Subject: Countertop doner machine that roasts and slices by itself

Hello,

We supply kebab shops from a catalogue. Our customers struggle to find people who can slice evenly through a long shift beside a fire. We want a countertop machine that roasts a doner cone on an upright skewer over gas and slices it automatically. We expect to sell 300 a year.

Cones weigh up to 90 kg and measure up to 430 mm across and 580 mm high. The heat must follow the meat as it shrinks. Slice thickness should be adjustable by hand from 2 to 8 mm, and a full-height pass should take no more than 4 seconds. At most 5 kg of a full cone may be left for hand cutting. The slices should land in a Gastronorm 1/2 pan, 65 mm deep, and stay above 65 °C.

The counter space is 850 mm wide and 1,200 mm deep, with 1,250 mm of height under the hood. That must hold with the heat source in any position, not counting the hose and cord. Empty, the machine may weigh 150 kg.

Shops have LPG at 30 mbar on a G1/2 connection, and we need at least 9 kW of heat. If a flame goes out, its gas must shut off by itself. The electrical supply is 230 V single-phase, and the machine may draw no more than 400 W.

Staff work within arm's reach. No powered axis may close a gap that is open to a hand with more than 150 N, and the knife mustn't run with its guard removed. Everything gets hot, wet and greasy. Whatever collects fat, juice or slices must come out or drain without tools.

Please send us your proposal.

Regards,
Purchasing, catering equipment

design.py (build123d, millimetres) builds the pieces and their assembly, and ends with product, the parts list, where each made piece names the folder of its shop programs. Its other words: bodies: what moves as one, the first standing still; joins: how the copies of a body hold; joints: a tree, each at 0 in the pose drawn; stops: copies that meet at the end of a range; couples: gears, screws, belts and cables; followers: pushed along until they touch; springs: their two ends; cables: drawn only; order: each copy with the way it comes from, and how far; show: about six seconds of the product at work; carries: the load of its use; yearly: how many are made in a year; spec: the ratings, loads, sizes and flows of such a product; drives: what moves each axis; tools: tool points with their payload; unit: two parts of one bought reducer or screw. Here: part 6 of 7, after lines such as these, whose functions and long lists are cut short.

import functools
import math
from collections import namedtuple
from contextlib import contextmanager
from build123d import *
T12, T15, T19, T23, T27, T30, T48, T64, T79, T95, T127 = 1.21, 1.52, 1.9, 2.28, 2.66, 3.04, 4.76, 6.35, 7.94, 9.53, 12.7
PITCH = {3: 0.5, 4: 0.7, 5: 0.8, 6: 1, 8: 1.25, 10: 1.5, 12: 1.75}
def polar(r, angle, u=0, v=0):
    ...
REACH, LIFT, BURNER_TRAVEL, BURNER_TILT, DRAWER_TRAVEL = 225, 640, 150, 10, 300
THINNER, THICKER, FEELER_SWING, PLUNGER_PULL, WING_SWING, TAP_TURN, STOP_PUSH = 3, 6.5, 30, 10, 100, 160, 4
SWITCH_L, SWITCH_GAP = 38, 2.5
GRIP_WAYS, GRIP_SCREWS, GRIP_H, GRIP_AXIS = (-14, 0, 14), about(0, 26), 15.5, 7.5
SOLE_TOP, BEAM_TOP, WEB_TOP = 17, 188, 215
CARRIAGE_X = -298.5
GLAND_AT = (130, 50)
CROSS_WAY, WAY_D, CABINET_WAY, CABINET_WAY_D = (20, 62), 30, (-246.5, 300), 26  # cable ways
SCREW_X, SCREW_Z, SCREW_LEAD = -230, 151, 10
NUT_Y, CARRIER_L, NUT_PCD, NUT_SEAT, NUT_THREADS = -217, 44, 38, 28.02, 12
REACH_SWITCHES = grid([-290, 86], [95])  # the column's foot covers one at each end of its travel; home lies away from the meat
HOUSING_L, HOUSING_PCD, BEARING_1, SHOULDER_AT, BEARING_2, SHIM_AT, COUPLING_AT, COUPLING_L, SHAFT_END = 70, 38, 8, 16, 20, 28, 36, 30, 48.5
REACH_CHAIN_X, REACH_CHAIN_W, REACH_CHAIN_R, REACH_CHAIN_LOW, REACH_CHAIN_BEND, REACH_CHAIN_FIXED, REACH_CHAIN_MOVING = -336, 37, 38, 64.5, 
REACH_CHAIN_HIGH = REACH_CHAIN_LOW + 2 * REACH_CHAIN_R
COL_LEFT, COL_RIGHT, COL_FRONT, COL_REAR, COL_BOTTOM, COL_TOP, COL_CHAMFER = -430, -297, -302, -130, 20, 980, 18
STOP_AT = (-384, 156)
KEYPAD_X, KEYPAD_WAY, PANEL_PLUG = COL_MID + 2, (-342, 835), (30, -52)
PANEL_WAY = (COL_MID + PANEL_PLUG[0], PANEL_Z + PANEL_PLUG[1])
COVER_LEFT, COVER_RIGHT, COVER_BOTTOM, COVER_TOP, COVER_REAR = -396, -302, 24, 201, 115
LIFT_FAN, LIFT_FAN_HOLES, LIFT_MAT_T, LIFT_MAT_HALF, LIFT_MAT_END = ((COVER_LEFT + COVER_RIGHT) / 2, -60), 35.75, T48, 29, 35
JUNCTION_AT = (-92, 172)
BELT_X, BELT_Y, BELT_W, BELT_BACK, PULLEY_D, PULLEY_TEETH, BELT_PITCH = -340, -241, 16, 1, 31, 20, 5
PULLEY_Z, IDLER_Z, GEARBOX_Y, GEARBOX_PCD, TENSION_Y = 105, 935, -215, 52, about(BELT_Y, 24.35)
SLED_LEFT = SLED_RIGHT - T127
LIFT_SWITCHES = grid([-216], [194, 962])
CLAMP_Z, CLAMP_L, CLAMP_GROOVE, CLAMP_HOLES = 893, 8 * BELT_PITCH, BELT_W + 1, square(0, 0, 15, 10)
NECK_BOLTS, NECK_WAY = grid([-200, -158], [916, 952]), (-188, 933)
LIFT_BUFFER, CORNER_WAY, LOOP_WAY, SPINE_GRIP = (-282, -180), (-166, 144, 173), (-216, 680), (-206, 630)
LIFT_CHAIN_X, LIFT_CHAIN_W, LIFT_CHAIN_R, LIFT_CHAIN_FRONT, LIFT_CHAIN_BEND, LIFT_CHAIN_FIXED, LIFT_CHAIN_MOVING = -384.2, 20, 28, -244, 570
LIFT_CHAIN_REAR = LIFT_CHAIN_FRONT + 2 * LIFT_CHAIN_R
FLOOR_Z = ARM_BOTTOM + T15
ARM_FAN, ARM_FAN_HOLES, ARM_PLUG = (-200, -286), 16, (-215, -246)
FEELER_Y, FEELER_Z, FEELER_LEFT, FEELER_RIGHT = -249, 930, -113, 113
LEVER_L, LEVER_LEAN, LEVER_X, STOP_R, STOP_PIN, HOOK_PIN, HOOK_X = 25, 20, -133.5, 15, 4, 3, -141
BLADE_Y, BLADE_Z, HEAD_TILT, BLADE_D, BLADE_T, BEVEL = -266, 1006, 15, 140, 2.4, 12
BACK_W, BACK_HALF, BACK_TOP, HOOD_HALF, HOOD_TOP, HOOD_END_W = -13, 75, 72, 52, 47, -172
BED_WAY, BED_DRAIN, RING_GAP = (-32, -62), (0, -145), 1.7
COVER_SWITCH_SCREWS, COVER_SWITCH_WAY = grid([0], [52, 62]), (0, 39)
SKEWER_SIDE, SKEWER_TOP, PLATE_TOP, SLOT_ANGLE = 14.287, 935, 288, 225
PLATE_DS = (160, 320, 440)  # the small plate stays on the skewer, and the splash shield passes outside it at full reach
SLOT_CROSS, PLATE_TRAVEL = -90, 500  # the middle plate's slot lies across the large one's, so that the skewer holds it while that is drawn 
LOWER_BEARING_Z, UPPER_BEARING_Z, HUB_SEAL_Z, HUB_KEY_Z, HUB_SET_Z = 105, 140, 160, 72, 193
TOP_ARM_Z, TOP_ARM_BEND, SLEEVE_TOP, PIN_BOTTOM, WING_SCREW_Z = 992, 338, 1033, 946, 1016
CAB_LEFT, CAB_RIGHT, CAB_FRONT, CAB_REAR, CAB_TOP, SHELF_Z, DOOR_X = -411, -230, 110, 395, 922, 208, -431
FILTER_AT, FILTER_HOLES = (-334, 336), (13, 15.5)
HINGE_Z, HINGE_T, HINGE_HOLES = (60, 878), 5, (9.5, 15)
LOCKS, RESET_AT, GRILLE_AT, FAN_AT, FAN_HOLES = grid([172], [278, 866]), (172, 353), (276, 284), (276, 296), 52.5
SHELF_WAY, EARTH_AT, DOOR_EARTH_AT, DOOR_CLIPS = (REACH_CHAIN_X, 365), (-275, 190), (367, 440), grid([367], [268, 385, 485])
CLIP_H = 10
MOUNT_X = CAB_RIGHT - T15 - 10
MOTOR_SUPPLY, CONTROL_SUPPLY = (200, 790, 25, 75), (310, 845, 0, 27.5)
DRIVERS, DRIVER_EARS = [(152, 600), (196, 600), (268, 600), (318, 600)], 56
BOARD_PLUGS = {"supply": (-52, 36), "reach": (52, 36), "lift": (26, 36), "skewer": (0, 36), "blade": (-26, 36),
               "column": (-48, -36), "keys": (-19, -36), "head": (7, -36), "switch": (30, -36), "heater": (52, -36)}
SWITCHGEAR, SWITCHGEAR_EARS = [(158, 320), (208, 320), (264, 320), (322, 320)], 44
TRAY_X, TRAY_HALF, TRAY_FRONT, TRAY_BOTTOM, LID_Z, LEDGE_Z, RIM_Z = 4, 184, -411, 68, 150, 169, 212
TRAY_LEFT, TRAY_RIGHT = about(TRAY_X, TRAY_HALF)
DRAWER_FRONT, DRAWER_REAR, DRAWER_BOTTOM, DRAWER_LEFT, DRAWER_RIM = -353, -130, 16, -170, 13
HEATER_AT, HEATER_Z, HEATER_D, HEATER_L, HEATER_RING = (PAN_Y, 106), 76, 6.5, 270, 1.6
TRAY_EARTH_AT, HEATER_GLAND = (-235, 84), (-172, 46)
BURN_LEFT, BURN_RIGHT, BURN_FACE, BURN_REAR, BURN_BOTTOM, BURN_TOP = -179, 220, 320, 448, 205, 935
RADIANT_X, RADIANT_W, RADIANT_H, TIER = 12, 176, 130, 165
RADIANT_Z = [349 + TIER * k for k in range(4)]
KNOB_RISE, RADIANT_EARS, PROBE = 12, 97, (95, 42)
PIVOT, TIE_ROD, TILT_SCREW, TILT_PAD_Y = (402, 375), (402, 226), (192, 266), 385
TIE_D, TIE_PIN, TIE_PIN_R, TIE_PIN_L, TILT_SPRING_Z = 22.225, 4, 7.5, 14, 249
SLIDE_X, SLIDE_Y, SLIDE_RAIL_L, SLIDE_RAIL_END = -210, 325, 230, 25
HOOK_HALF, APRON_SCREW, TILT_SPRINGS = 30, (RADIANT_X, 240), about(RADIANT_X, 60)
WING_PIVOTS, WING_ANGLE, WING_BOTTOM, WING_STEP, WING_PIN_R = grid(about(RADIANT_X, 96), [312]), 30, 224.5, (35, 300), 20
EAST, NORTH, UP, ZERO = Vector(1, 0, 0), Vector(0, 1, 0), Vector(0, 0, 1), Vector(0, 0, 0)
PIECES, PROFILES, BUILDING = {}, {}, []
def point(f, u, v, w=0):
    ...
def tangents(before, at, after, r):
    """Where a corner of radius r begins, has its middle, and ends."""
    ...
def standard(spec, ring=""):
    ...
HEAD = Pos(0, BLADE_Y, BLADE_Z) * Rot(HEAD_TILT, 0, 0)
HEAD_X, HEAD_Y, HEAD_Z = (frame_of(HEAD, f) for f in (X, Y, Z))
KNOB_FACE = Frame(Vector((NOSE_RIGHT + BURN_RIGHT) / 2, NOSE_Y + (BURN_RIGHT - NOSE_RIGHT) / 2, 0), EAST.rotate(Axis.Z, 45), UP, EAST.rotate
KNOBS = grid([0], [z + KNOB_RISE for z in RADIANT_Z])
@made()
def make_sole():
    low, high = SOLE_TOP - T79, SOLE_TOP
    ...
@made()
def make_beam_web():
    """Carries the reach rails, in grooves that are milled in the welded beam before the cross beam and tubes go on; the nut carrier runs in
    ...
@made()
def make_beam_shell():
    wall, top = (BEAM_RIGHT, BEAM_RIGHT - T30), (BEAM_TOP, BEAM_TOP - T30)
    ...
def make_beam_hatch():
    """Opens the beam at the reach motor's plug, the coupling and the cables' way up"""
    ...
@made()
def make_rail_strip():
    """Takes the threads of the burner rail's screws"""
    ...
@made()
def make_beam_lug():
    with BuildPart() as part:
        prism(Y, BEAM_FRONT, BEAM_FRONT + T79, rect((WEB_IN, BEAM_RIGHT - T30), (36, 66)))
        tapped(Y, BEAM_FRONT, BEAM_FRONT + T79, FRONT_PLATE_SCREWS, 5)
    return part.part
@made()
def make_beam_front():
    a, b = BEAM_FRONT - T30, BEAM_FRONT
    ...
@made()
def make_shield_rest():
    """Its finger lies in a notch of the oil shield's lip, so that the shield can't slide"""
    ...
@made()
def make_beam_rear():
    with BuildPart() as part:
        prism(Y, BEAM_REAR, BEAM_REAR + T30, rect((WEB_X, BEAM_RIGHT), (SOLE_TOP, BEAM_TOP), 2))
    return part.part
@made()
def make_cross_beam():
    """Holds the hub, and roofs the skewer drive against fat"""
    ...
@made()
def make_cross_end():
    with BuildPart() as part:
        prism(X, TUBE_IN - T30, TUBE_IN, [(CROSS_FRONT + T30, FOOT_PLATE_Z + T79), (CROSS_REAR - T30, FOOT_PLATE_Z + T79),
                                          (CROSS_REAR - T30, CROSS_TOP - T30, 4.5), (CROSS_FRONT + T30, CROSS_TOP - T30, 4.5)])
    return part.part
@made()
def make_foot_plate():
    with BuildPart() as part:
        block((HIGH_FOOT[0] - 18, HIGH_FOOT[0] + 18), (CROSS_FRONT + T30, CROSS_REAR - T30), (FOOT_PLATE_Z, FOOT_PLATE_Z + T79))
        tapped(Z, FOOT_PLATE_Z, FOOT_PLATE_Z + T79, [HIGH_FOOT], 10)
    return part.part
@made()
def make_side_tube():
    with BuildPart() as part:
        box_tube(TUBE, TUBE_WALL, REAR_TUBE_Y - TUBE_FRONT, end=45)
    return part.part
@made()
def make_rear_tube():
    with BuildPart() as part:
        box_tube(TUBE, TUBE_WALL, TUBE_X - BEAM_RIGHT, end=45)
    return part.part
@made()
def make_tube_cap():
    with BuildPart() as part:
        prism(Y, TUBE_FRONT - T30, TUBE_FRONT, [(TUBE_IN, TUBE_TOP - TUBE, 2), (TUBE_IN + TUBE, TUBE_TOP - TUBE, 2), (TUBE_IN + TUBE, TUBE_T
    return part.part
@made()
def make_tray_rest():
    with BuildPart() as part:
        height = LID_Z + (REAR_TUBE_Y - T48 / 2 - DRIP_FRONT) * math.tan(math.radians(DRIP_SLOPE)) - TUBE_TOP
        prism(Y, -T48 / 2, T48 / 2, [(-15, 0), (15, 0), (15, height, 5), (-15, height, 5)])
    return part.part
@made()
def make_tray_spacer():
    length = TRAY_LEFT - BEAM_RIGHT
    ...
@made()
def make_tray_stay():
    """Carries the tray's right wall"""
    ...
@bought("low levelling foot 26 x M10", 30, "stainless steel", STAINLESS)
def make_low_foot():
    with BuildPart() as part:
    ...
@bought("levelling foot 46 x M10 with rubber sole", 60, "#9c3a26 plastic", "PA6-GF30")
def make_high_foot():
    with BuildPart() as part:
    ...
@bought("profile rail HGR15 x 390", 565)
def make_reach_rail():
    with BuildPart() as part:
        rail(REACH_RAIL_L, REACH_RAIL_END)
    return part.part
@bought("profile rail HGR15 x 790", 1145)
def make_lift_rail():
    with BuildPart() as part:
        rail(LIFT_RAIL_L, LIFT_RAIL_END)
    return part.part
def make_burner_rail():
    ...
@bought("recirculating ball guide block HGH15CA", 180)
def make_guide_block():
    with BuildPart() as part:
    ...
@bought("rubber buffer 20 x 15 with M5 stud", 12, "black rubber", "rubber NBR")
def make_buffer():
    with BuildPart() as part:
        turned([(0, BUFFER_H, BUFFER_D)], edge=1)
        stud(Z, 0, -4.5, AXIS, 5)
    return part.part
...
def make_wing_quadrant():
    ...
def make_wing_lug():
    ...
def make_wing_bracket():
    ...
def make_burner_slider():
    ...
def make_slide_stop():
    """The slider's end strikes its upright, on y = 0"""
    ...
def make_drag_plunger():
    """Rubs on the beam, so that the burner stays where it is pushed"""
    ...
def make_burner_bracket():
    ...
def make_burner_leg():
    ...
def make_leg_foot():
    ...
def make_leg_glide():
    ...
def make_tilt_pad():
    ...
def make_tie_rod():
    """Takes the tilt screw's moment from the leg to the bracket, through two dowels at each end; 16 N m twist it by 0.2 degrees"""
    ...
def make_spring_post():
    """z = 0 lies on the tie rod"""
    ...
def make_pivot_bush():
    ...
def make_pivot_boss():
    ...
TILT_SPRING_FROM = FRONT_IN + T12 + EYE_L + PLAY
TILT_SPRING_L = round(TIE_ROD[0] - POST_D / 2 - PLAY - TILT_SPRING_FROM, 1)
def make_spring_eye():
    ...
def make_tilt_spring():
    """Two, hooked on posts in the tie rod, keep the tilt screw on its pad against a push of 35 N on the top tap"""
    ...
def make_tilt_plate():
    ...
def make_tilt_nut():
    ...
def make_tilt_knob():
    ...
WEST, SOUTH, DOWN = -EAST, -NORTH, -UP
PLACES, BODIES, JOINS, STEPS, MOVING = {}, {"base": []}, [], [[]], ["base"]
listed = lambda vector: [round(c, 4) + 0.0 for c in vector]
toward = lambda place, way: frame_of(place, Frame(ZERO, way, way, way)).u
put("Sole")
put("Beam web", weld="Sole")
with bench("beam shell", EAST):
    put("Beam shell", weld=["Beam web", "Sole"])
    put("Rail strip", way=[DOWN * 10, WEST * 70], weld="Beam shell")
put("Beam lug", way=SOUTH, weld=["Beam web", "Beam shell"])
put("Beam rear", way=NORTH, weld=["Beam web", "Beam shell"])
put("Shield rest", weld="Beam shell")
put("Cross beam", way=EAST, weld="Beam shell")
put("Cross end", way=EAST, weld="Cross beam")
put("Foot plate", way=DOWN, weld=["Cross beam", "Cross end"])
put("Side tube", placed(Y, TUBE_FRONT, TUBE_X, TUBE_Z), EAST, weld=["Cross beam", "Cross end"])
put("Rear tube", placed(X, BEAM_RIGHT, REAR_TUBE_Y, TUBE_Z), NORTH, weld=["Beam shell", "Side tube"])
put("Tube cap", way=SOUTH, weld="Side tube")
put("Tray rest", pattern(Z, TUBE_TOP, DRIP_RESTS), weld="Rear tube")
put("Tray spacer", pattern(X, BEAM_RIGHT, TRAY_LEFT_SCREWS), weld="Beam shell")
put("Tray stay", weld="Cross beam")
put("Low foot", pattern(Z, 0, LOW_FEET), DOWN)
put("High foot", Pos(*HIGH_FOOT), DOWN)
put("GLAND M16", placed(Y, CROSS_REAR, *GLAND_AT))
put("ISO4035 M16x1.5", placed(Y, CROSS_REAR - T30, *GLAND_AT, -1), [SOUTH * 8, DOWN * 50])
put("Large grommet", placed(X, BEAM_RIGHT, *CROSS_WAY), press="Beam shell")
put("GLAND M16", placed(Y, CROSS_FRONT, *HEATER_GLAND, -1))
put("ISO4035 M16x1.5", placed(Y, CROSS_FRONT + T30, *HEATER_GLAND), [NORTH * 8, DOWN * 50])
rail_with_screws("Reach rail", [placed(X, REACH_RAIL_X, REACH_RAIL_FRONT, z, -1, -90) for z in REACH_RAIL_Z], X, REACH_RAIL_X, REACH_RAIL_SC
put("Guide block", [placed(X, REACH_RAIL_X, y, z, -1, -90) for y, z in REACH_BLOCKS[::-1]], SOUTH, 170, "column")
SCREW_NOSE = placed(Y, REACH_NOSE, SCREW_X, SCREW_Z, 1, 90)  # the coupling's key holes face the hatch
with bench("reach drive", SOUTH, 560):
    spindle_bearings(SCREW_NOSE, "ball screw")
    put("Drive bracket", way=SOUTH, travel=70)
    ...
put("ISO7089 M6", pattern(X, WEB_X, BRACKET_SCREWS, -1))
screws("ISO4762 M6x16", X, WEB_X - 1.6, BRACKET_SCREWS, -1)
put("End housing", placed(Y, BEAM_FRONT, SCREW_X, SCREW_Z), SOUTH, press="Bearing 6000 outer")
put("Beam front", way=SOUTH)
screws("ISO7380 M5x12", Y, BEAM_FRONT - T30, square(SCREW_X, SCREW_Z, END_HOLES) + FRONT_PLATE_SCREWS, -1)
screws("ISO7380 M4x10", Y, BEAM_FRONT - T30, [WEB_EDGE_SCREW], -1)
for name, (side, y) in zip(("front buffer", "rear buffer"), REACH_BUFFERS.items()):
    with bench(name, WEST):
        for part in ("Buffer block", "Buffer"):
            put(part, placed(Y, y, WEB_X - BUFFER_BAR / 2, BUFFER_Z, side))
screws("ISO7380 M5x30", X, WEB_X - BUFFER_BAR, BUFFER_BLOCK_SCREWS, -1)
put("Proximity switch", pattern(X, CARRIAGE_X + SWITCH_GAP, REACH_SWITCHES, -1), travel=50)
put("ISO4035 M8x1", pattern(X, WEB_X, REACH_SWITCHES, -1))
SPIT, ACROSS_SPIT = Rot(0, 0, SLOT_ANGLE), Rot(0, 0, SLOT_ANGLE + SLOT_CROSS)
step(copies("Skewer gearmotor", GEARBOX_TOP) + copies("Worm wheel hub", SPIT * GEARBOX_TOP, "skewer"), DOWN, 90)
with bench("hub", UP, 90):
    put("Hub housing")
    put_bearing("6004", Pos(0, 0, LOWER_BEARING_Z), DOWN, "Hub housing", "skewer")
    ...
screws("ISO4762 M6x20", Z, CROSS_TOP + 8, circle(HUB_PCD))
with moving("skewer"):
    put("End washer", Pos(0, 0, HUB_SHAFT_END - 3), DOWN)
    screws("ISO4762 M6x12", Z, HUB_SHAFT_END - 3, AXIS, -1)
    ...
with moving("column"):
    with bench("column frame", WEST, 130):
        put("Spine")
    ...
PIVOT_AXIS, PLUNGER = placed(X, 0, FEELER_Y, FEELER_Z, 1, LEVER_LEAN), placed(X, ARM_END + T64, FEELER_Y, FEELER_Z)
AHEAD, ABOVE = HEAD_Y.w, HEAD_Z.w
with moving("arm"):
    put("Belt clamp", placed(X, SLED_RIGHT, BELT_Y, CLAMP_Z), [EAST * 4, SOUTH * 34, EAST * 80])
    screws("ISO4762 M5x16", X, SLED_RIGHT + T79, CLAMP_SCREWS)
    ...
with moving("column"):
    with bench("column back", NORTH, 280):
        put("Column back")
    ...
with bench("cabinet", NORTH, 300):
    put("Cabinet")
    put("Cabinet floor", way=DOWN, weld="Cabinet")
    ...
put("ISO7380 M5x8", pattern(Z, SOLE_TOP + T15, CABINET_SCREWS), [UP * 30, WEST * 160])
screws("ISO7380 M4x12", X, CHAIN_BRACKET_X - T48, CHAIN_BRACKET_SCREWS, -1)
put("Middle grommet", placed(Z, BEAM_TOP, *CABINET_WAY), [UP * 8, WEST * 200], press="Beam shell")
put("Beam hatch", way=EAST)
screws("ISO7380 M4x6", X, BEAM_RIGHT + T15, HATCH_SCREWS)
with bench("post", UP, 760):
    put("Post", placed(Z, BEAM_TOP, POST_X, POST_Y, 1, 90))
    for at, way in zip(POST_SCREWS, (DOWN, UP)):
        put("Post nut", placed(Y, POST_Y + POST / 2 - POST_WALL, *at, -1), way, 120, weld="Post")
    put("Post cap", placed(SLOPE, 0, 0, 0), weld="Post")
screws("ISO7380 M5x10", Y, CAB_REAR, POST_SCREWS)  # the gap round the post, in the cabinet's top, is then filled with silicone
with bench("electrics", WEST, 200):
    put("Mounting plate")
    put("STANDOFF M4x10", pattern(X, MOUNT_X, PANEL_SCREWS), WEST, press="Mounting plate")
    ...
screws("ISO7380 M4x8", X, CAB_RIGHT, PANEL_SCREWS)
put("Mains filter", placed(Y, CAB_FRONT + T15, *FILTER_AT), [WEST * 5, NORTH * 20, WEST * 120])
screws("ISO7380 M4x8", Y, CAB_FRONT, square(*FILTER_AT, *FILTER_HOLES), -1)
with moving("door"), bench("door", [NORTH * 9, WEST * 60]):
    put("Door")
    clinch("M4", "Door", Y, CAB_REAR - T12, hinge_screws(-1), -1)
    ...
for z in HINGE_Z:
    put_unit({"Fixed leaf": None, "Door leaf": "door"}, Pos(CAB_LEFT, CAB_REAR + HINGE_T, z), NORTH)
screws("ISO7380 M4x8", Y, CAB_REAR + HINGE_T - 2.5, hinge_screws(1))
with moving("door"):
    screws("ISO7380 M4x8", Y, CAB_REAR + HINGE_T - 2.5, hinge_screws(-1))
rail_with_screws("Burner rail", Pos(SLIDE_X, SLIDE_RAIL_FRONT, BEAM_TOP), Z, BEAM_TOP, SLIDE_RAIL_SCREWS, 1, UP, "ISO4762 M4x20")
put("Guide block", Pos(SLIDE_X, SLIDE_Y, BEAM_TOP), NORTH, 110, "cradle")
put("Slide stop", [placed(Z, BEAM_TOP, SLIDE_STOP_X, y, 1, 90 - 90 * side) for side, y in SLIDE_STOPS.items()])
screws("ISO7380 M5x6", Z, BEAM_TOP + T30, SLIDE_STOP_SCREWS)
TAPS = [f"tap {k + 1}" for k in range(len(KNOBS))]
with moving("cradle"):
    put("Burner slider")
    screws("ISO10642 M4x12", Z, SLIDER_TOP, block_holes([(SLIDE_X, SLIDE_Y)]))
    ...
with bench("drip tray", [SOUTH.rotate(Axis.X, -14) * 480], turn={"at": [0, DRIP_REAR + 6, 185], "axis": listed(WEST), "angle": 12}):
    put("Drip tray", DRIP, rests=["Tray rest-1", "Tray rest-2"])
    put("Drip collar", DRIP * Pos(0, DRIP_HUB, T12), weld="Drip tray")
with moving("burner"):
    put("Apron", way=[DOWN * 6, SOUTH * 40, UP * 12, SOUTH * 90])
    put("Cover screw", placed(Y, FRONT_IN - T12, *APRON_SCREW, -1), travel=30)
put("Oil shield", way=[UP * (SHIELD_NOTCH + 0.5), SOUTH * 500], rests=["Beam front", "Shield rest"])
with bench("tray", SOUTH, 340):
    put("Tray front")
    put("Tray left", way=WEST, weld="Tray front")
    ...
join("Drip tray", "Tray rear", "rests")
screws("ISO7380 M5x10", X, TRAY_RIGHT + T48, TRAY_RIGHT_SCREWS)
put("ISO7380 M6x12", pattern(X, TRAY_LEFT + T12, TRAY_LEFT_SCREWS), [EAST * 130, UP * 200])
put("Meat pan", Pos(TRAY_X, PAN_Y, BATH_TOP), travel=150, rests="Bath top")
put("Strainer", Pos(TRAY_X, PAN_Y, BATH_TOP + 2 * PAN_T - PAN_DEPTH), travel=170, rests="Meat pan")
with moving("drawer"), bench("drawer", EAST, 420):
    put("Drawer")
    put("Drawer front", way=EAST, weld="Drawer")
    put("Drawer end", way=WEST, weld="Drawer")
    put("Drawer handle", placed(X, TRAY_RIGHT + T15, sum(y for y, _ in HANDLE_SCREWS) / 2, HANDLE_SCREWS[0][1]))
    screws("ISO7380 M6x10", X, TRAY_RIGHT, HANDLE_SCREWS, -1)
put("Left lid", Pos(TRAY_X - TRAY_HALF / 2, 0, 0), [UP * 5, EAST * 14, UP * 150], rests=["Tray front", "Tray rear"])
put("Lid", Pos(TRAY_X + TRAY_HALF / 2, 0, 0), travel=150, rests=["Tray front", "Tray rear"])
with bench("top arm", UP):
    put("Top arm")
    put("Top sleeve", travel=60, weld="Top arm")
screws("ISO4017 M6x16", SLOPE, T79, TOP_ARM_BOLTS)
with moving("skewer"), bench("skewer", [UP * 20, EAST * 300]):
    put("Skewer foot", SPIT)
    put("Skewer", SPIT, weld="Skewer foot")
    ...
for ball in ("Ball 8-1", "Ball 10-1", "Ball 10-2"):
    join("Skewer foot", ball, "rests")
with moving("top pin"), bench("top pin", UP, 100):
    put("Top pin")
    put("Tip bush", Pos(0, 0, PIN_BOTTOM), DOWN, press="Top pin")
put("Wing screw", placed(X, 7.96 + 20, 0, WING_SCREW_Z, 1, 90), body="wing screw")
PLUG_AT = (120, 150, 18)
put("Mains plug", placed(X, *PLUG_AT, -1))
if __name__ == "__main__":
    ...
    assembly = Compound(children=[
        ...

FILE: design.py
        *[at * make_ball_knob() for at in PLACES["Ball knob"]],  # Ball knob
        *[at * make_back_plate() for at in PLACES["Back plate"]],  # Back plate
        *[at * make_housing_fin() for at in PLACES["Housing fin"]],  # Housing fin
        *[at * make_hood() for at in PLACES["Hood"]],  # Hood
        *[at * make_hood_end() for at in PLACES["Hood end"]],  # Hood end
        *[at * standard("CLINCH M5") for at in PLACES["Clinch nut M5"]],  # Clinch nut M5
        *[at * make_spindle_seal() for at in PLACES["Spindle seal"]],  # Spindle seal
        *[at * make_spindle() for at in PLACES["Spindle"]],  # Spindle
        *[at * standard("ISO2338 3x6") for at in PLACES["Dowel 3x6"]],  # Dowel 3x6
        *[at * make_blade_motor() for at in PLACES["Blade motor"]],  # Blade motor
        *[at * make_blade_motor_shaft() for at in PLACES["Blade motor shaft"]],  # Blade motor shaft
        *[at * make_cover_switch() for at in PLACES["Cover switch"]],  # Cover switch
        *[at * make_guide_bush() for at in PLACES["Guide bush"]],  # Guide bush
        *[at * standard("ORING 8x2") for at in PLACES["Rubber ring 8x2"]],  # Rubber ring 8x2
        *[at * make_thickness_screw() for at in PLACES["Thickness screw"]],  # Thickness screw
        *[at * make_thrust_plate() for at in PLACES["Thrust plate"]],  # Thrust plate
        *[at * make_blade() for at in PLACES["Blade"]],  # Blade
        *[at * make_blade_screw() for at in PLACES["Blade screw"]],  # Blade screw
        *[at * make_stripper_spacer() for at in PLACES["Stripper spacer"]],  # Stripper spacer
        *[at * make_stripper() for at in PLACES["Stripper"]],  # Stripper
        *[at * make_blade_cover() for at in PLACES["Blade cover"]],  # Blade cover
        *[at * make_cover_apron() for at in PLACES["Cover apron"]],  # Cover apron
        *[at * make_cover_magnet() for at in PLACES["Cover magnet"]],  # Cover magnet
        *[at * make_cover_screw() for at in PLACES["Cover screw"]],  # Cover screw
        *[at * standard("ISO4762 M6x85") for at in PLACES["Cap screw M6x85"]],  # Cap screw M6x85
        *[at * make_splash_shield() for at in PLACES["Splash shield"]],  # Splash shield
        *[at * make_column_back() for at in PLACES["Column back"]],  # Column back
        *[at * make_low_cover() for at in PLACES["Low cover"]],  # Low cover
        *[at * make_filter_frame() for at in PLACES["Filter frame"]],  # Filter frame
        *[at * make_lift_fan() for at in PLACES["Lift fan"]],  # Lift fan
        *[at * standard("ISO7380 M4x40") for at in PLACES["Button screw M4x40"]],  # Button screw M4x40
        *[at * standard("ISO4032 M4") for at in PLACES["Nut M4"]],  # Nut M4
        *[at * make_reach_chain() for at in PLACES["Reach chain"]],  # Reach chain
        *[at * make_reach_chain_end() for at in PLACES["Reach chain end"]],  # Reach chain end
        *[at * standard("ISO7380 M4x12") for at in PLACES["Button screw M4x12"]],  # Button screw M4x12
        *[at * make_column_cover() for at in PLACES["Column cover"]],  # Column cover
        *[at * make_slot_strip() for at in PLACES["Slot strip"]],  # Slot strip
        *[at * make_pod_bracket() for at in PLACES["Pod bracket"]],  # Pod bracket
        *[at * make_keypad() for at in PLACES["Keypad"]],  # Keypad
        *[at * make_stop_collar() for at in PLACES["Stop collar"]],  # Stop collar
        *[at * make_stop_mushroom() for at in PLACES["Stop mushroom"]],  # Stop mushroom
        *[at * make_stop_contacts() for at in PLACES["Stop contacts"]],  # Stop contacts
        *[at * make_pod() for at in PLACES["Pod"]],  # Pod
        *[at * make_pod_cheek() for at in PLACES["Pod cheek"]],  # Pod cheek
        *[at * make_panel_strap() for at in PLACES["Panel strap"]],  # Panel strap
        *[at * make_touch_panel() for at in PLACES["Touch panel"]],  # Touch panel
        *[at * make_screen() for at in PLACES["Screen"]],  # Screen
        *[at * make_lift_filter() for at in PLACES["Lift filter"]],  # Lift filter
        *[at * make_low_cover_plate() for at in PLACES["Low cover plate"]],  # Low cover plate
        *[at * make_cabinet() for at in PLACES["Cabinet"]],  # Cabinet
        *[at * make_cabinet_floor() for at in PLACES["Cabinet floor"]],  # Cabinet floor
        *[at * make_cabinet_shelf() for at in PLACES["Cabinet shelf"]],  # Cabinet shelf
        *[at * make_cabinet_top() for at in PLACES["Cabinet top"]],  # Cabinet top
        *[at * make_vent_baffle() for at in PLACES["Vent baffle"]],  # Vent baffle
        *[at * make_chain_bracket() for at in PLACES["Chain bracket"]],  # Chain bracket
        *[at * make_cabinet_sill() for at in PLACES["Cabinet sill"]],  # Cabinet sill
        *[at * make_earth_stud() for at in PLACES["Earth stud"]],  # Earth stud
        *[at * standard("ISO7380 M5x8") for at in PLACES["Button screw M5x8"]],  # Button screw M5x8
        *[at * make_middle_grommet() for at in PLACES["Middle grommet"]],  # Middle grommet
        *[at * make_beam_hatch() for at in PLACES["Beam hatch"]],  # Beam hatch
        *[at * make_post() for at in PLACES["Post"]],  # Post
        *[at * make_post_nut() for at in PLACES["Post nut"]],  # Post nut
        *[at * make_post_cap() for at in PLACES["Post cap"]],  # Post cap
        *[at * standard("ISO7380 M5x10") for at in PLACES["Button screw M5x10"]],  # Button screw M5x10
        *[at * make_mounting_plate() for at in PLACES["Mounting plate"]],  # Mounting plate
        *[at * standard("STANDOFF M4x10") for at in PLACES["Standoff M4x10"]],  # Standoff M4x10
        *[at * standard("STANDOFF M3x12") for at in PLACES["Standoff M3x12"]],  # Standoff M3x12
        *[at * make_motor_supply() for at in PLACES["Motor supply"]],  # Motor supply
        *[at * make_control_supply() for at in PLACES["Control supply"]],  # Control supply
        *[at * make_stepper_driver() for at in PLACES["Stepper driver"]],  # Stepper driver
        *[at * make_lift_driver() for at in PLACES["Lift driver"]],  # Lift driver
        *[at * make_blade_driver() for at in PLACES["Blade driver"]],  # Blade driver
        *[at * make_breaker() for at in PLACES["Breaker"]],  # Breaker
        *[at * make_contactor() for at in PLACES["Contactor"]],  # Contactor
        *[at * make_heater_relay() for at in PLACES["Heater relay"]],  # Heater relay
        *[at * make_terminal_strip() for at in PLACES["Terminal strip"]],  # Terminal strip
        *[at * make_main_board() for at in PLACES["Main board"]],  # Main board
        *[at * make_mains_filter() for at in PLACES["Mains filter"]],  # Mains filter
        *[at * make_door() for at in PLACES["Door"]],  # Door
        *[at * make_door_frame() for at in PLACES["Door frame"]],  # Door frame
        *[at * make_grille_bracket() for at in PLACES["Grille bracket"]],  # Grille bracket
        *[at * make_cable_clip() for at in PLACES["Cable clip"]],  # Cable clip
        *[at * make_door_seal() for at in PLACES["Door seal"]],  # Door seal
        *[at * make_cabinet_fan() for at in PLACES["Cabinet fan"]],  # Cabinet fan
        *[at * standard("ISO7380 M4x35") for at in PLACES["Button screw M4x35"]],  # Button screw M4x35
        *[at * make_filter_mat() for at in PLACES["Filter mat"]],  # Filter mat
        *[at * make_grille() for at in PLACES["Grille"]],  # Grille
        *[at * make_reset_button() for at in PLACES["Reset button"]],  # Reset button
        *[at * make_panel_nut() for at in PLACES["Panel nut"]],  # Panel nut
        *[at * make_lock_barrel() for at in PLACES["Lock barrel"]],  # Lock barrel
        *[at * make_lock_plug() for at in PLACES["Lock plug"]],  # Lock plug
        *[at * make_lock_cam() for at in PLACES["Lock cam"]],  # Lock cam
        *[at * make_fixed_leaf() for at in PLACES["Fixed leaf"]],  # Fixed leaf
        *[at * make_door_leaf() for at in PLACES["Door leaf"]],  # Door leaf
        *[at * make_burner_rail() for at in PLACES["Burner rail"]],  # Burner rail
        *[at * standard("ISO4762 M4x20") for at in PLACES["Cap screw M4x20"]],  # Cap screw M4x20
        *[at * make_slide_stop() for at in PLACES["Slide stop"]],  # Slide stop
        *[at * standard("ISO7380 M5x6") for at in PLACES["Button screw M5x6"]],  # Button screw M5x6
        *[at * make_burner_slider() for at in PLACES["Burner slider"]],  # Burner slider
        *[at * standard("ISO10642 M4x12") for at in PLACES["Countersunk screw M4x12"]],  # Countersunk screw M4x12
        *[at * make_drag_plunger() for at in PLACES["Drag plunger"]],  # Drag plunger
        *[at * make_burner_floor() for at in PLACES["Burner floor"]],  # Burner floor
        *[at * make_burner_left() for at in PLACES["Burner left"]],  # Burner left
        *[at * make_burner_right() for at in PLACES["Burner right"]],  # Burner right
        *[at * make_burner_front() for at in PLACES["Burner front"]],  # Burner front
        *[at * make_burner_top() for at in PLACES["Burner top"]],  # Burner top
        *[at * make_divider() for at in PLACES["Divider"]],  # Divider
        *[at * make_end_divider() for at in PLACES["End divider"]],  # End divider
        *[at * make_inlet_stay() for at in PLACES["Inlet stay"]],  # Inlet stay
        *[at * make_cover_hook() for at in PLACES["Cover hook"]],  # Cover hook
        *[at * make_wing_bracket() for at in PLACES["Wing bracket"]],  # Wing bracket
        *[at * make_pivot_boss() for at in PLACES["Pivot boss"]],  # Pivot boss
        *[at * standard("ISO2338 4x8") for at in PLACES["Dowel 4x8"]],  # Dowel 4x8
        *[at * make_spring_eye() for at in PLACES["Spring eye"]],  # Spring eye
        *[at * make_tilt_plate() for at in PLACES["Tilt plate"]],  # Tilt plate
        *[at * make_tilt_nut() for at in PLACES["Tilt nut"]],  # Tilt nut
        *[at * make_radiant_box() for at in PLACES["Radiant box"]],  # Radiant box
        *[at * make_radiant_plaque() for at in PLACES["Radiant plaque"]],  # Radiant plaque
        *[at * make_radiant_guard() for at in PLACES["Radiant guard"]],  # Radiant guard
        *[at * make_thermocouple() for at in PLACES["Thermocouple"]],  # Thermocouple
        *[at * make_injector() for at in PLACES["Injector"]],  # Injector
        *[at * make_manifold() for at in PLACES["Manifold"]],  # Manifold
        *[at * make_manifold_plug() for at in PLACES["Manifold plug"]],  # Manifold plug
        *[at * make_inlet_plate() for at in PLACES["Inlet plate"]],  # Inlet plate
        *[at * make_inlet_elbow() for at in PLACES["Inlet elbow"]],  # Inlet elbow
        *[at * make_tap_socket() for at in PLACES["Tap socket"]],  # Tap socket
        *[at * make_tap_body() for at in PLACES["Tap body"]],  # Tap body
        *[at * make_tap_plug() for at in PLACES["Tap plug"]],  # Tap plug
        *[at * make_tap_nut() for at in PLACES["Tap nut"]],  # Tap nut
        *[at * standard("ISO7380 M5x16") for at in PLACES["Button screw M5x16"]],  # Button screw M5x16
        *[at * make_gas_pipe() for at in PLACES["Gas pipe"]],  # Gas pipe
        *[at * make_gas_knob() for at in PLACES["Gas knob"]],  # Gas knob
        *[at * make_left_wing() for at in PLACES["Left wing"]],  # Left wing
        *[at * make_wing_quadrant() for at in PLACES["Wing quadrant"]],  # Wing quadrant
        *[at * make_wing_lug() for at in PLACES["Wing lug"]],  # Wing lug
        *[at * make_right_wing() for at in PLACES["Right wing"]],  # Right wing
        *[at * standard("DIN137 M5") for at in PLACES["Wave washer M5"]],  # Wave washer M5
        *[at * standard("ISO4032 M5") for at in PLACES["Nut M5"]],  # Nut M5
        *[at * make_burner_leg() for at in PLACES["Burner leg"]],  # Burner leg
        *[at * make_leg_foot() for at in PLACES["Leg foot"]],  # Leg foot
        *[at * make_tilt_pad() for at in PLACES["Tilt pad"]],  # Tilt pad
        *[at * make_leg_glide() for at in PLACES["Leg glide"]],  # Leg glide
        *[at * standard("ISO7380 M6x16") for at in PLACES["Button screw M6x16"]],  # Button screw M6x16
        *[at * make_tie_rod() for at in PLACES["Tie rod"]],  # Tie rod
        *[at * make_burner_bracket() for at in PLACES["Burner bracket"]],  # Burner bracket
        *[at * make_pivot_bush() for at in PLACES["Pivot bush"]],  # Pivot bush
        *[at * standard("ISO7380 M8x16") for at in PLACES["Button screw M8x16"]],  # Button screw M8x16
        *[at * standard("ISO4035 M8") for at in PLACES["Thin nut M8"]],  # Thin nut M8
        *[at * make_spring_post() for at in PLACES["Spring post"]],  # Spring post
        *[at * make_tilt_spring() for at in PLACES["Tilt spring"]],  # Tilt spring
        *[at * make_tilt_knob() for at in PLACES["Tilt knob"]],  # Tilt knob
        *[at * make_burner_back() for at in PLACES["Burner back"]],  # Burner back
        *[at * make_back_shield() for at in PLACES["Back shield"]],  # Back shield
        *[at * standard("TAPPING 4.2x9.5") for at in PLACES["Tapping screw 4.2x9.5"]],  # Tapping screw 4.2x9.5
        *[at * standard("ISO7089 M8") for at in PLACES["Washer M8"]],  # Washer M8
        *[at * standard("ISO4762 M8x16") for at in PLACES["Cap screw M8x16"]],  # Cap screw M8x16
        *[at * make_drip_tray() for at in PLACES["Drip tray"]],  # Drip tray
        *[at * make_drip_collar() for at in PLACES["Drip collar"]],  # Drip collar
        *[at * make_apron() for at in PLACES["Apron"]],  # Apron
        *[at * make_oil_shield() for at in PLACES["Oil shield"]],  # Oil shield
        *[at * make_tray_front() for at in PLACES["Tray front"]],  # Tray front
        *[at * make_tray_left() for at in PLACES["Tray left"]],  # Tray left
        *[at * make_tray_right() for at in PLACES["Tray right"]],  # Tray right
        *[at * make_tray_lip() for at in PLACES["Tray lip"]],  # Tray lip
        *[at * make_bath_top() for at in PLACES["Bath top"]],  # Bath top
        *[at * make_tray_rear() for at in PLACES["Tray rear"]],  # Tray rear
        *[at * make_drawer_guide() for at in PLACES["Drawer guide"]],  # Drawer guide
        *[at * make_drawer_keeper() for at in PLACES["Drawer keeper"]],  # Drawer keeper
        *[at * make_drain_socket() for at in PLACES["Drain socket"]],  # Drain socket
        *[at * make_valve_socket() for at in PLACES["Valve socket"]],  # Valve socket
        *[at * make_drain_ring() for at in PLACES["Drain ring"]],  # Drain ring
        *[at * make_drain_plug() for at in PLACES["Drain plug"]],  # Drain plug
        *[at * make_bath_heater() for at in PLACES["Bath heater"]],  # Bath heater

        *[at * make_heater_ring() for at in PLACES["Heater ring"]],  # Heater ring
        *[at * make_valve_body() for at in PLACES["Valve body"]],  # Valve body
        *[at * make_valve_lever() for at in PLACES["Valve lever"]],  # Valve lever
        *[at * standard("ISO7380 M6x12") for at in PLACES["Button screw M6x12"]],  # Button screw M6x12
        *[at * make_meat_pan() for at in PLACES["Meat pan"]],  # Meat pan
        *[at * make_strainer() for at in PLACES["Strainer"]],  # Strainer
        *[at * make_drawer() for at in PLACES["Drawer"]],  # Drawer
        *[at * make_drawer_front() for at in PLACES["Drawer front"]],  # Drawer front
        *[at * make_drawer_end() for at in PLACES["Drawer end"]],  # Drawer end
        *[at * make_drawer_handle() for at in PLACES["Drawer handle"]],  # Drawer handle
        *[at * standard("ISO7380 M6x10") for at in PLACES["Button screw M6x10"]],  # Button screw M6x10
        *[at * make_left_lid() for at in PLACES["Left lid"]],  # Left lid
        *[at * make_lid() for at in PLACES["Lid"]],  # Lid
        *[at * make_top_arm() for at in PLACES["Top arm"]],  # Top arm
        *[at * make_top_sleeve() for at in PLACES["Top sleeve"]],  # Top sleeve
        *[at * standard("ISO4017 M6x16") for at in PLACES["Hexagon bolt M6x16"]],  # Hexagon bolt M6x16
        *[at * make_skewer_foot() for at in PLACES["Skewer foot"]],  # Skewer foot
        *[at * make_skewer() for at in PLACES["Skewer"]],  # Skewer
        *[at * make_skewer_tip() for at in PLACES["Skewer tip"]],  # Skewer tip
        *[at * make_small_plate() for at in PLACES["Small plate"]],  # Small plate
        *[at * standard("ISO10642 M4x10") for at in PLACES["Countersunk screw M4x10"]],  # Countersunk screw M4x10
        *[at * make_middle_plate() for at in PLACES["Middle plate"]],  # Middle plate
        *[at * make_large_plate() for at in PLACES["Large plate"]],  # Large plate
        *[at * make_top_pin() for at in PLACES["Top pin"]],  # Top pin
        *[at * make_tip_bush() for at in PLACES["Tip bush"]],  # Tip bush
        *[at * make_wing_screw() for at in PLACES["Wing screw"]],  # Wing screw
        *[at * make_mains_plug() for at in PLACES["Mains plug"]],  # Mains plug
    ])

# ======== Cables ========
CABLES = []


def cable(d, *route, finish="black rubber"):
    """route: a body's name, then the corners of the way on that body. Corners are rounded to over three diameters, or to a fourth number."""
    corners, through = [], []
    for item in route:
        if isinstance(item, str):
            body = item
        else:
            corners.append((body, Vector(*tuple(item)[:3]), max([3.1 * d, *tuple(item)[3:]])))
    for k, (body, at, r) in enumerate(corners):
        before, after = corners[max(k - 1, 0)][1], corners[min(k + 1, len(corners) - 1)][1]
        ways = [(b - a).normalized() for a, b in ((before, at), (at, after)) if a != b]
        ends = tangents(before, at, after, r)[::2] if len(ways) == 2 and ways[0].get_angle(ways[1]) > 1 else [at]
        through += [[body, listed(end), listed(way)] for end, way in zip(ends, ways) if not through or (end - Vector(*through[-1][1])).length > 1]
    CABLES.append({"d": d, "finish": finish, "through": through})


# Terminals in the cabinet: each gives the place of a lead, so far to the rear and above the middle
terminal = lambda at, depth: lambda dy=0, dz=0: Vector(MOUNT_X - depth, at[0] + dy, at[1] + dz)
REACH_DRIVER, LIFT_DRIVER, SKEWER_DRIVER, BLADE_DRIVER = (terminal(at, depth) for at, depth in zip(DRIVERS, (85, 85, 85, 89)))
BREAKER, CONTACTOR, RELAY, STRIP = (terminal(at, depth) for at, depth in zip(SWITCHGEAR, (73, 87, 33, 41)))
MOTOR_POWER, CONTROL_POWER = terminal((MOTOR_SUPPLY[0], MOTOR_SUPPLY[1] - 100), 16), terminal((CONTROL_SUPPLY[0], CONTROL_SUPPLY[1] - 43), 16)
FILTER = lambda dy=0, dz=0: Vector(FILTER_AT[0] - 22, CAB_FRONT + 20 + dy, FILTER_AT[1] + dz)
BOARD = {name: (PLACES["Main board"][0] * Pos(u, v, 1.6)).position for name, (u, v) in BOARD_PLUGS.items()}
off = lambda at, x: Vector(x, at.Y, at.Z)


def jumper(a, b, x, d=2.5, finish="black rubber"):
    """From one terminal out to the plane x, across, and back to another."""
    cable(d, "base", a, off(a, x), off(b, x), b, finish=finish)


def from_beam(x, y, z, to, plane):
    """Up through the beam's top and the cabinet's shelf to a terminal."""
    x, y = CABINET_WAY[0] + x, CABINET_WAY[1] + y
    return (x, y, z), (x, y, SHELF_Z + 28), (plane, y, SHELF_Z + 28), off(to, plane), to


def to_low_cover(lane, start, plane):
    """From a terminal down through the shelf, and through the reach chain to the column; the chain's end brackets grip it."""
    x, y, feed, bend = REACH_CHAIN_X + 7.2 * lane, SHELF_WAY[1] + (8 * lane if abs(lane) < 1 else 0), SHELF_Z - 24, REACH_CHAIN_BEND + REACH_CHAIN_R
    return ("base", start, off(start, plane), (plane, y, start.Z - 60), (REACH_CHAIN_X + 5.4 * lane, y, SHELF_Z + 40), (x, y, feed), (x, REACH_CHAIN_FIXED - 24, feed), (x, REACH_CHAIN_FIXED - 24, REACH_CHAIN_HIGH),
            (x, bend, REACH_CHAIN_HIGH, REACH_CHAIN_R), (x, bend, REACH_CHAIN_LOW, REACH_CHAIN_R), "column", (x, REACH_CHAIN_MOVING, REACH_CHAIN_LOW), (x, REACH_CHAIN_MOVING - 35, REACH_CHAIN_LOW))


COIL_AT, COIL_R, CORD_D = (225, -8), 75, 6.5
coil = [(*polar(COIL_R / math.cos(math.radians(30)), 90 - 60 * k, *COIL_AT), 4 + 1.15 * k, COIL_R - 0.1) for k in range(18)]
cable(CORD_D, "base", (PLUG_AT[0] - 40, *PLUG_AT[1:]), (45, 150, 18), (45, 75, 4), *coil, (172, 95, 24), (180, 150, 42), (GLAND_AT[0], 150, GLAND_AT[1]), (GLAND_AT[0], -46, GLAND_AT[1]),
      (-160, -46, 55), (-160, 25, 55), (CABINET_WAY[0] + 6, 25, 55), *from_beam(6, -5, 55, STRIP(6, -27), -350), finish="#c9c9c9 rubber")
cable(5, "base", (-124, -8, 68), (-124, -28, 68), (-172, -28, 68), (-172, 25, 68), (CABINET_WAY[0] - 6, 25, 68), *from_beam(-6, -4, 68, SKEWER_DRIVER(0, -30), -358))
cable(5, "base", (SCREW_X, REACH_NOSE + HOUSING_L + 55, SCREW_Z - 36), (SCREW_X, REACH_NOSE + HOUSING_L + 55, 84), *from_beam(5, 5, 84, REACH_DRIVER(0, -30), -366))
for k, (y, z) in enumerate(REACH_SWITCHES):
    cable(3, "base", (CARRIAGE_X + SWITCH_GAP + SWITCH_L, y, z), (CABINET_WAY[0], y, z), (CABINET_WAY[0], y + 30, z + 4 * k), *from_beam(0, 3.2 * k - 3.2, z + 4 * k, BOARD["switch"] + NORTH * 3.2 * k, -342))
GAP_X = TRAY_LEFT - 9  # the heater's cord runs between tray and beam, under the oil shield, and the gland grips it
cable(6, "base", (GAP_X, HEATER_AT[0] + 11, HEATER_AT[1]), (GAP_X, -185, HEATER_AT[1]), (GAP_X, -130, HEATER_GLAND[1]), (HEATER_GLAND[0], -95, HEATER_GLAND[1]), (HEATER_GLAND[0], -35, HEATER_GLAND[1]),
      (HEATER_GLAND[0], 13, 57), (CABINET_WAY[0] - 5, 13, 57), *from_beam(-5, 5, 57, RELAY(0, -24), -312))
cable(2.5, "base", (GAP_X, HEATER_AT[0], HEATER_AT[1] - 11), (GAP_X, HEATER_AT[0], TRAY_EARTH_AT[1] - 12), (TRAY_LEFT - 4, TRAY_EARTH_AT[0] - 3, TRAY_EARTH_AT[1] - 12), finish="green rubber")
for dy, finish in ((-4, "#6b4423 rubber"), (4, "#2850a0 rubber")):
    jumper(STRIP(dy, -18), BREAKER(dy, -22), -338 - dy, finish=finish)
    jumper(BREAKER(dy, 22), FILTER(dy, -16), -368 - dy, finish=finish)
    jumper(FILTER(dy, 16), STRIP(dy, 24), -378 - dy, finish=finish)
    jumper(STRIP(dy, 12), CONTROL_POWER(20 + dy), -348 - dy, finish=finish)
    jumper(STRIP(dy, 0), CONTACTOR(dy, -24), -348 - dy, finish=finish)
    jumper(CONTACTOR(dy, 24), MOTOR_POWER(35 + dy), -348 - dy, finish=finish)
    jumper(CONTACTOR(dy, 16), RELAY(dy, -8), -338 - dy, finish=finish)
for k, (name, driver) in enumerate(zip(("reach", "lift", "skewer", "blade"), (REACH_DRIVER, LIFT_DRIVER, SKEWER_DRIVER, BLADE_DRIVER))):
    jumper(MOTOR_POWER(12 * k - 40), driver(0, 34), -345, 4)
    jumper(BOARD[name], driver(0, -8), -374, 4, "grey rubber")
jumper(CONTROL_POWER(-20), BOARD["supply"], -382, 4)
jumper(CONTROL_POWER(-8), STRIP(8, 6), -394, 3)
jumper(CONTROL_POWER(-31), LIFT_DRIVER(0, 20), -356, 3)
jumper(BOARD["heater"], RELAY(0, 24), -290, 3, "grey rubber")
jumper(BOARD["supply"] + NORTH * 4, CONTACTOR(0, 8), -388, 3, "grey rubber")
EARTH, DOOR_EARTH = Vector(*EARTH_AT, SHELF_Z + T15 + 3), Vector(DOOR_X + T12 + 3, *DOOR_EARTH_AT)
cable(2.5, "base", STRIP(-8, -27), off(STRIP(-8, -27), -298), (-298, 270, 240), EARTH + NORTH * 40 + UP * 4, EARTH + NORTH * 16, finish="green rubber")
CLIPPED = (DOOR_X + T12 + CLIP_H, DOOR_CLIPS[0][0])
cable(2.5, "base", STRIP(8, 28), off(STRIP(8, 28), -360), (-360, 362, 400), (-385, 367, 515), "door", (*CLIPPED, 515), (*CLIPPED, 468), DOOR_EARTH + UP * 12, finish="green rubber")
cable(3, "base", STRIP(0, -24), off(STRIP(0, -24), -370), (-370, 368, 296), (-385, 368, 235), "door", (*CLIPPED, 235), (*CLIPPED, 296), (CLIPPED[0], FAN_AT[0] + 60, 296))
cable(3, "base", CONTACTOR(0, -8), off(CONTACTOR(0, -8), -384), (-384, 372, 312), (-392, 372, 410), "door", (*CLIPPED, 410), (*CLIPPED, 368), (-385, 200, 375), (-378, *RESET_AT), (DOOR_X + 38, *RESET_AT))

LOW_JUNCTION = lambda dx, dy, dz: (COVER_RIGHT - T19 - 9.5 + dx, JUNCTION_AT[0] + dy, JUNCTION_AT[1] + dz)
GRIP_X, GRIP_YS, LOOP_BOTTOM = SPINE_BACK - GRIP_AXIS, [SPINE_GRIP[0] + u for u in GRIP_WAYS], LIFT_CHAIN_BEND - LIFT_CHAIN_R
cable(7, *to_low_cover(0.5, LIFT_DRIVER(0, -30), -388), (-374, 10, REACH_CHAIN_LOW), (-374, -40, 168), (BELT_X, GEARBOX_Y + 139, 168), (BELT_X, GEARBOX_Y + 139, PULLEY_Z + 36))
cable(7, *to_low_cover(1.5, BOARD["column"], -335), (-313.4, 5, 85), LOW_JUNCTION(0, 97, 0), LOW_JUNCTION(0, 22, 0), finish="grey rubber")
jumper(BOARD["keys"], BOARD["column"] + NORTH * 8, -300, 3, "grey rubber")
jumper(BOARD["head"] + NORTH * 8, BLADE_DRIVER(0, 12), -362, 3, "grey rubber")
# The blade motor's cable and the head's signal cable lie side by side from the cabinet to the arm
for side, lane, start, plane, way, finish in ((-1, -1.5, BLADE_DRIVER(0, -30), -360, 1, "black rubber"), (1, -0.5, BOARD["head"], -348, 2, "grey rubber")):
    low_x, level, arch, x, z = -384.5 + 3.5 * side, 151.5 + 3.5 * side, LOOP_WAY[1] + 3 + 7 * side, LIFT_CHAIN_X + 3.2 * side, NECK_WAY[1] - 3.1 * side
    cable(6, *to_low_cover(lane, start, plane), (low_x, 14, REACH_CHAIN_LOW), (low_x, -34 + 4 * side, REACH_CHAIN_LOW), (-384, -99 + 4 * side, level), (-384, -134, level), (GRIP_X, -160, level), (GRIP_X, GRIP_YS[way], level),
          (GRIP_X, GRIP_YS[way], arch), (x, LIFT_CHAIN_FRONT, arch), (x, LIFT_CHAIN_FRONT, LOOP_BOTTOM, LIFT_CHAIN_R), (x, LIFT_CHAIN_REAR, LOOP_BOTTOM, LIFT_CHAIN_R),
          "arm", (x, LIFT_CHAIN_REAR, z), (-260, NECK_WAY[0], z), (-260, ARM_PLUG[1], z - 2), (ARM_PLUG[0] - 22, ARM_PLUG[1], z - 5), finish=finish)
cable(4, "column", LOW_JUNCTION(-2, -22, -4), (-315, -282, 167), (PANEL_WAY[0], -282, 300), (PANEL_WAY[0], -282, PANEL_WAY[1]), (PANEL_WAY[0], PANEL_BACK + 4, PANEL_WAY[1]), finish="grey rubber")
cable(3, "column", LOW_JUNCTION(-4, -22, 1), (-317, -274, 173), (KEYPAD_WAY[0], -276, 300), (KEYPAD_WAY[0], -276, KEYPAD_WAY[1]), (KEYPAD_WAY[0], COL_FRONT, KEYPAD_WAY[1]), finish="grey rubber")
cable(4, "column", LOW_JUNCTION(-6.5, -16, 4), (-345, -110, 178), (-360, -150, 178), (STOP_AT[0], -190, STOP_AT[1]), (STOP_AT[0], COL_FRONT + 44, STOP_AT[1]))
for k, (y, z) in enumerate(LIFT_SWITCHES):
    level = 163 + 5 * k
    held = [(-422, GRIP_YS[0], 480), (GRIP_X, GRIP_YS[0], 560), (GRIP_X, GRIP_YS[0], 650), (-422, y, 720)] if z > SPINE_GRIP[1] else []
    cable(3, "column", LOW_JUNCTION(-6.5, -8 + 6 * k, 4 * k - 4), (-356, JUNCTION_AT[0] - 8 + 6 * k, level), (-374, -122, level), (-422, -174, level), (-422, y - 9 * k, level),
          *held, (-422, y, z), (SLED_LEFT - SWITCH_GAP - SWITCH_L, y, z))
cable(3, "column", LOW_JUNCTION(6, 16, -8), LOW_JUNCTION(6, 16, -95), (LIFT_FAN[0] + 39, JUNCTION_AT[0] + 16, COVER_BOTTOM + T19 + LIFT_MAT_T + 25))

on_head = lambda u, w, v: point(HEAD_Z, u, w, v)
cable(5, "arm", (ARM_PLUG[0] + 12, ARM_PLUG[1], FLOOR_Z + 16), (ARM_PLUG[0] + 12, ARM_PLUG[1], 951), (-175, -290, 945), (-130, -296, 930), (-90, -296, 926), on_head(*BED_WAY, -67), on_head(*BED_WAY, -22),
      "head", on_head(-35, -105, 0), on_head(-33, BACK_W - HOUSING_L - 44, 0))
cable(2.5, "head", on_head(COVER_SWITCH_WAY[0], BACK_W - 1, COVER_SWITCH_WAY[1]), on_head(COVER_SWITCH_WAY[0], -100, COVER_SWITCH_WAY[1]), on_head(-33, -138, 25), on_head(-33, -138, 7), finish="grey rubber")
cable(2.5, "arm", (ARM_PLUG[0] + 22, ARM_PLUG[1] - 5, 929), (-187, ARM_PLUG[1] - 5, 929), (-180, -262, 931), (-174, -262, 931), finish="grey rubber")
cable(2.5, "arm", (ARM_FAN[0] - 8, ARM_PLUG[1] - 8, 924), (ARM_FAN[0] - 8, ARM_FAN[1] + 20, 924))
for z in RADIANT_Z:
    x, tap = RADIANT_X + PROBE[0], point(KNOB_FACE, 0, z + KNOB_RISE + 20, -22)
    cable(2.5, "burner", (x, FRONT_IN + T12 + 12, z + PROBE[1]), (x, 352, z + PROBE[1]), (135, 352, tap.Z + 20), tap + UP * 20, tap, finish="copper")


def slide(name, on, moves, axis, travel, at=ZERO, **more):
    return {"name": name, "type": "slide", "on": on, "moves": moves, "at": listed(at), "axis": listed(axis), "range": list(travel), **more}


def hinge(name, on, moves, at, axis, swing=None, **more):
    return {"name": name, "type": "hinge", "on": on, "moves": moves, "at": listed(at), "axis": listed(axis), **({"range": list(swing)} if swing else {}), **more}


def stop(joint, at, *between):
    return {"joint": joint, "at": at, "between": list(between)}


TILT_TURNS = 360 * (PIVOT[1] - TILT_SCREW[1]) * math.sin(math.radians(BURNER_TILT)) / PITCH[10]
PLATE_CHANGE = 180 - SLOT_ANGLE  # the skewer's angle at which the large plate comes out to the right, and the middle one to the front
EDGE_R = round(-point(HEAD_Z, 0, 0, -BLADE_D / 2).Y)
SMALL_RIM, MIDDLE_RIM, LARGE_RIM = (EDGE_R - d / 2 for d in PLATE_DS)  # the reach at which the blade's edge has come in to each plate's rim

product = {
    "name": "Compact gas doner cutting robot",
    "yearly": 300,

    "pieces": PIECES,
    "bodies": BODIES,
    "joins": JOINS,
    "joints": [
        slide("reach", "base", "column", NORTH, (0, REACH), (CARRIAGE_X, NUT_Y, SCREW_Z)),
        hinge("ball screw", "base", "ball screw", SCREW_NOSE.position, NORTH),
        slide("lift", "column", "arm", UP, (-LIFT, 0), (SLED_LEFT, BELT_Y, CLAMP_Z)),
        hinge("pulley", "column", "pulley", PULLEY.position, NORTH),
        hinge("idler", "column", "idler", IDLER.position, NORTH),
        slide("thickness", "arm", "head", AHEAD, (-THINNER, THICKER), HEAD.position),
        hinge("thickness screw", "head", "thickness screw", HEAD.position, AHEAD, holds_by=["Rubber ring 8x2-1", "Thickness screw-1"]),
        hinge("blade", "head", "blade", HEAD.position, AHEAD),
        hinge("feeler", "arm", "feeler", (FEELER_LEFT, FEELER_Y, FEELER_Z), WEST, (0, FEELER_SWING)),
        slide("plunger", "arm", "plunger", EAST, (0, PLUNGER_PULL), PLUNGER.position),
        hinge("skewer", "base", "skewer", (0, 0, UPPER_BEARING_Z), UP),
        # The slotted plates come off one by one as the cone shrinks, so that the head always has its way down past the rim
        slide("large plate", "skewer", "large plate", toward(SPIT, WEST), (0, PLATE_TRAVEL), (0, 0, PLATE_TOP), comes_out=True, lifts_off=True, after={"skewer": PLATE_CHANGE}),
        slide("middle plate", "skewer", "middle plate", toward(ACROSS_SPIT, WEST), (0, PLATE_TRAVEL), (0, 0, PLATE_TOP - T23), comes_out=True, lifts_off=True,
              after={"skewer": PLATE_CHANGE, "large plate": PLATE_TRAVEL}),
        slide("top pin", "base", "top pin", UP, (0, 90), (0, 0, TOP_ARM_Z), comes_out=True, after={"wing screw": -360}, holds_by=["Wing screw-1", "Top pin-1"]),
        {**hinge("wing screw", "base", "wing screw", (0, 0, WING_SCREW_Z), WEST, (-1440, 0), comes_out=True), "type": "screw", "pitch": PITCH[6]},
        slide("burner slide", "base", "cradle", NORTH, (-BURNER_TRAVEL, 0), (SLIDE_X, SLIDE_Y, BEAM_TOP), holds_by=["Drag plunger-1", "Beam shell-1"],
              after={"skewer": PLATE_CHANGE, "large plate": PLATE_TRAVEL, "middle plate": PLATE_TRAVEL}),
        hinge("burner tilt", "cradle", "burner", (0, *PIVOT), WEST, (0, BURNER_TILT)),
        {**hinge("tilt knob", "burner", "tilt knob", (TILT_SCREW[0], TILT_PAD_Y, TILT_SCREW[1]), NORTH, (0, round(TILT_TURNS, -1))), "type": "screw", "pitch": PITCH[10]},
        *[hinge(name, "burner", name, (*at, BURN_TOP), axis, (0, WING_SWING), holds_by=[f"Wave washer M5-{k}", f"Wing quadrant-{k}"])
          for k, name, at, axis in zip((1, 2), ("left wing", "right wing"), WING_PIVOTS, (UP, DOWN))],
        # Each tap is also pushed in 3 to light its radiant; only the turn is listed
        *[hinge(tap, "burner", tap, point(KNOB_FACE, *at), KNOB_FACE.w, (-90, TAP_TURN - 90), holds_by=[f"Tap plug-{k + 1}", f"Tap body-{k + 1}"]) for k, (tap, at) in enumerate(zip(TAPS, KNOBS))],
        slide("drawer", "base", "drawer", EAST, (0, DRAWER_TRAVEL + 80), (TRAY_X, DRAWER_FRONT, RAIL_Z), comes_out=True),
        hinge("drain valve", "base", "drain valve", (VALVE * Pos(0, 0, VALVE_BALL)).position, UP, (0, 90), holds_by=["Valve lever-1", "Valve body-1"]),
        hinge("door", "base", "door", (CAB_LEFT, CAB_REAR + HINGE_T, 0), DOWN, (0, 180), after={"lower lock": 90, "upper lock": 90}),
        *[hinge(lock, "door", lock, (DOOR_X, *at), EAST, (0, 90), holds_by=[f"Lock plug-{k}", f"Lock barrel-{k}"]) for k, lock, at in zip((1, 2), ("lower lock", "upper lock"), LOCKS)],
        slide("stop button", "column", "stop button", NORTH, (0, STOP_PUSH), STOP.position),
    ],
    "stops": [
        stop("reach", 0, "Nut carrier-1", "Buffer-1"), stop("reach", REACH, "Nut carrier-1", "Buffer-2"),
        stop("lift", -LIFT, "Neck-1", "Buffer-3"), stop("lift", 0, "Neck-1", "Buffer-4"),
        stop("burner slide", -BURNER_TRAVEL, "Burner slider-1", "Slide stop-1"), stop("burner slide", 0, "Burner slider-1", "Slide stop-2"),
        stop("feeler", 0, "Feeler lever-1", "Dowel 4x14-1"), stop("feeler", FEELER_SWING, "Driving lug-1", "Arm wall-1"),
        stop("plunger", 0, "Ball knob-1", "Plunger housing-1"), stop("plunger", PLUNGER_PULL, "Plunger-1", "Plunger housing-1"),
    ],
    "couples": [
        {"follows": "ball screw", "drive": "reach", "ratio": -360 / SCREW_LEAD, "between": ["Ball screw-1", "Ball nut-1"], "unit": True},
        {"follows": "pulley", "drive": "lift", "ratio": 360 / (PULLEY_TEETH * BELT_PITCH), "between": ["Drive pulley-1", "Belt clamp-1"], "belt": "Lift belt-1"},
        {"follows": "idler", "drive": "pulley", "between": ["Idler-1", "Drive pulley-1"], "belt": "Lift belt-1"},
        {"follows": "thickness", "drive": "thickness screw", "ratio": PITCH[8] / 360, "between": ["Bed end-1", "Thickness screw-1"]},
    ],
    "followers": [{"joint": "burner tilt", "between": ["Tilt knob-1", "Tilt pad-1"], "toward": -1}],
    "springs": [
        {"copy": "Feeler spring-1", "from": ["arm", [HOOK_X, FEELER_SPRING_FROM, LEVER_TIP[1]]], "to": ["feeler", [HOOK_X, FEELER_SPRING_FROM + FEELER_SPRING_L, LEVER_TIP[1]]]},
        *[{"copy": f"Tilt spring-{k + 1}", "from": ["burner", [x, TILT_SPRING_FROM, TILT_SPRING_Z]], "to": ["cradle", [x, TILT_SPRING_FROM + TILT_SPRING_L, TILT_SPRING_Z]]} for k, x in enumerate(TILT_SPRINGS)],
        {"copy": "Plunger spring-1", "from": ["arm", listed((PLUNGER * Pos(0, 0, PLUNGER_FLOOR)).position)], "to": ["plunger", listed((PLUNGER * Pos(0, 0, PLUNGER_STEP - PLUNGER_PULL)).position)]},
    ],
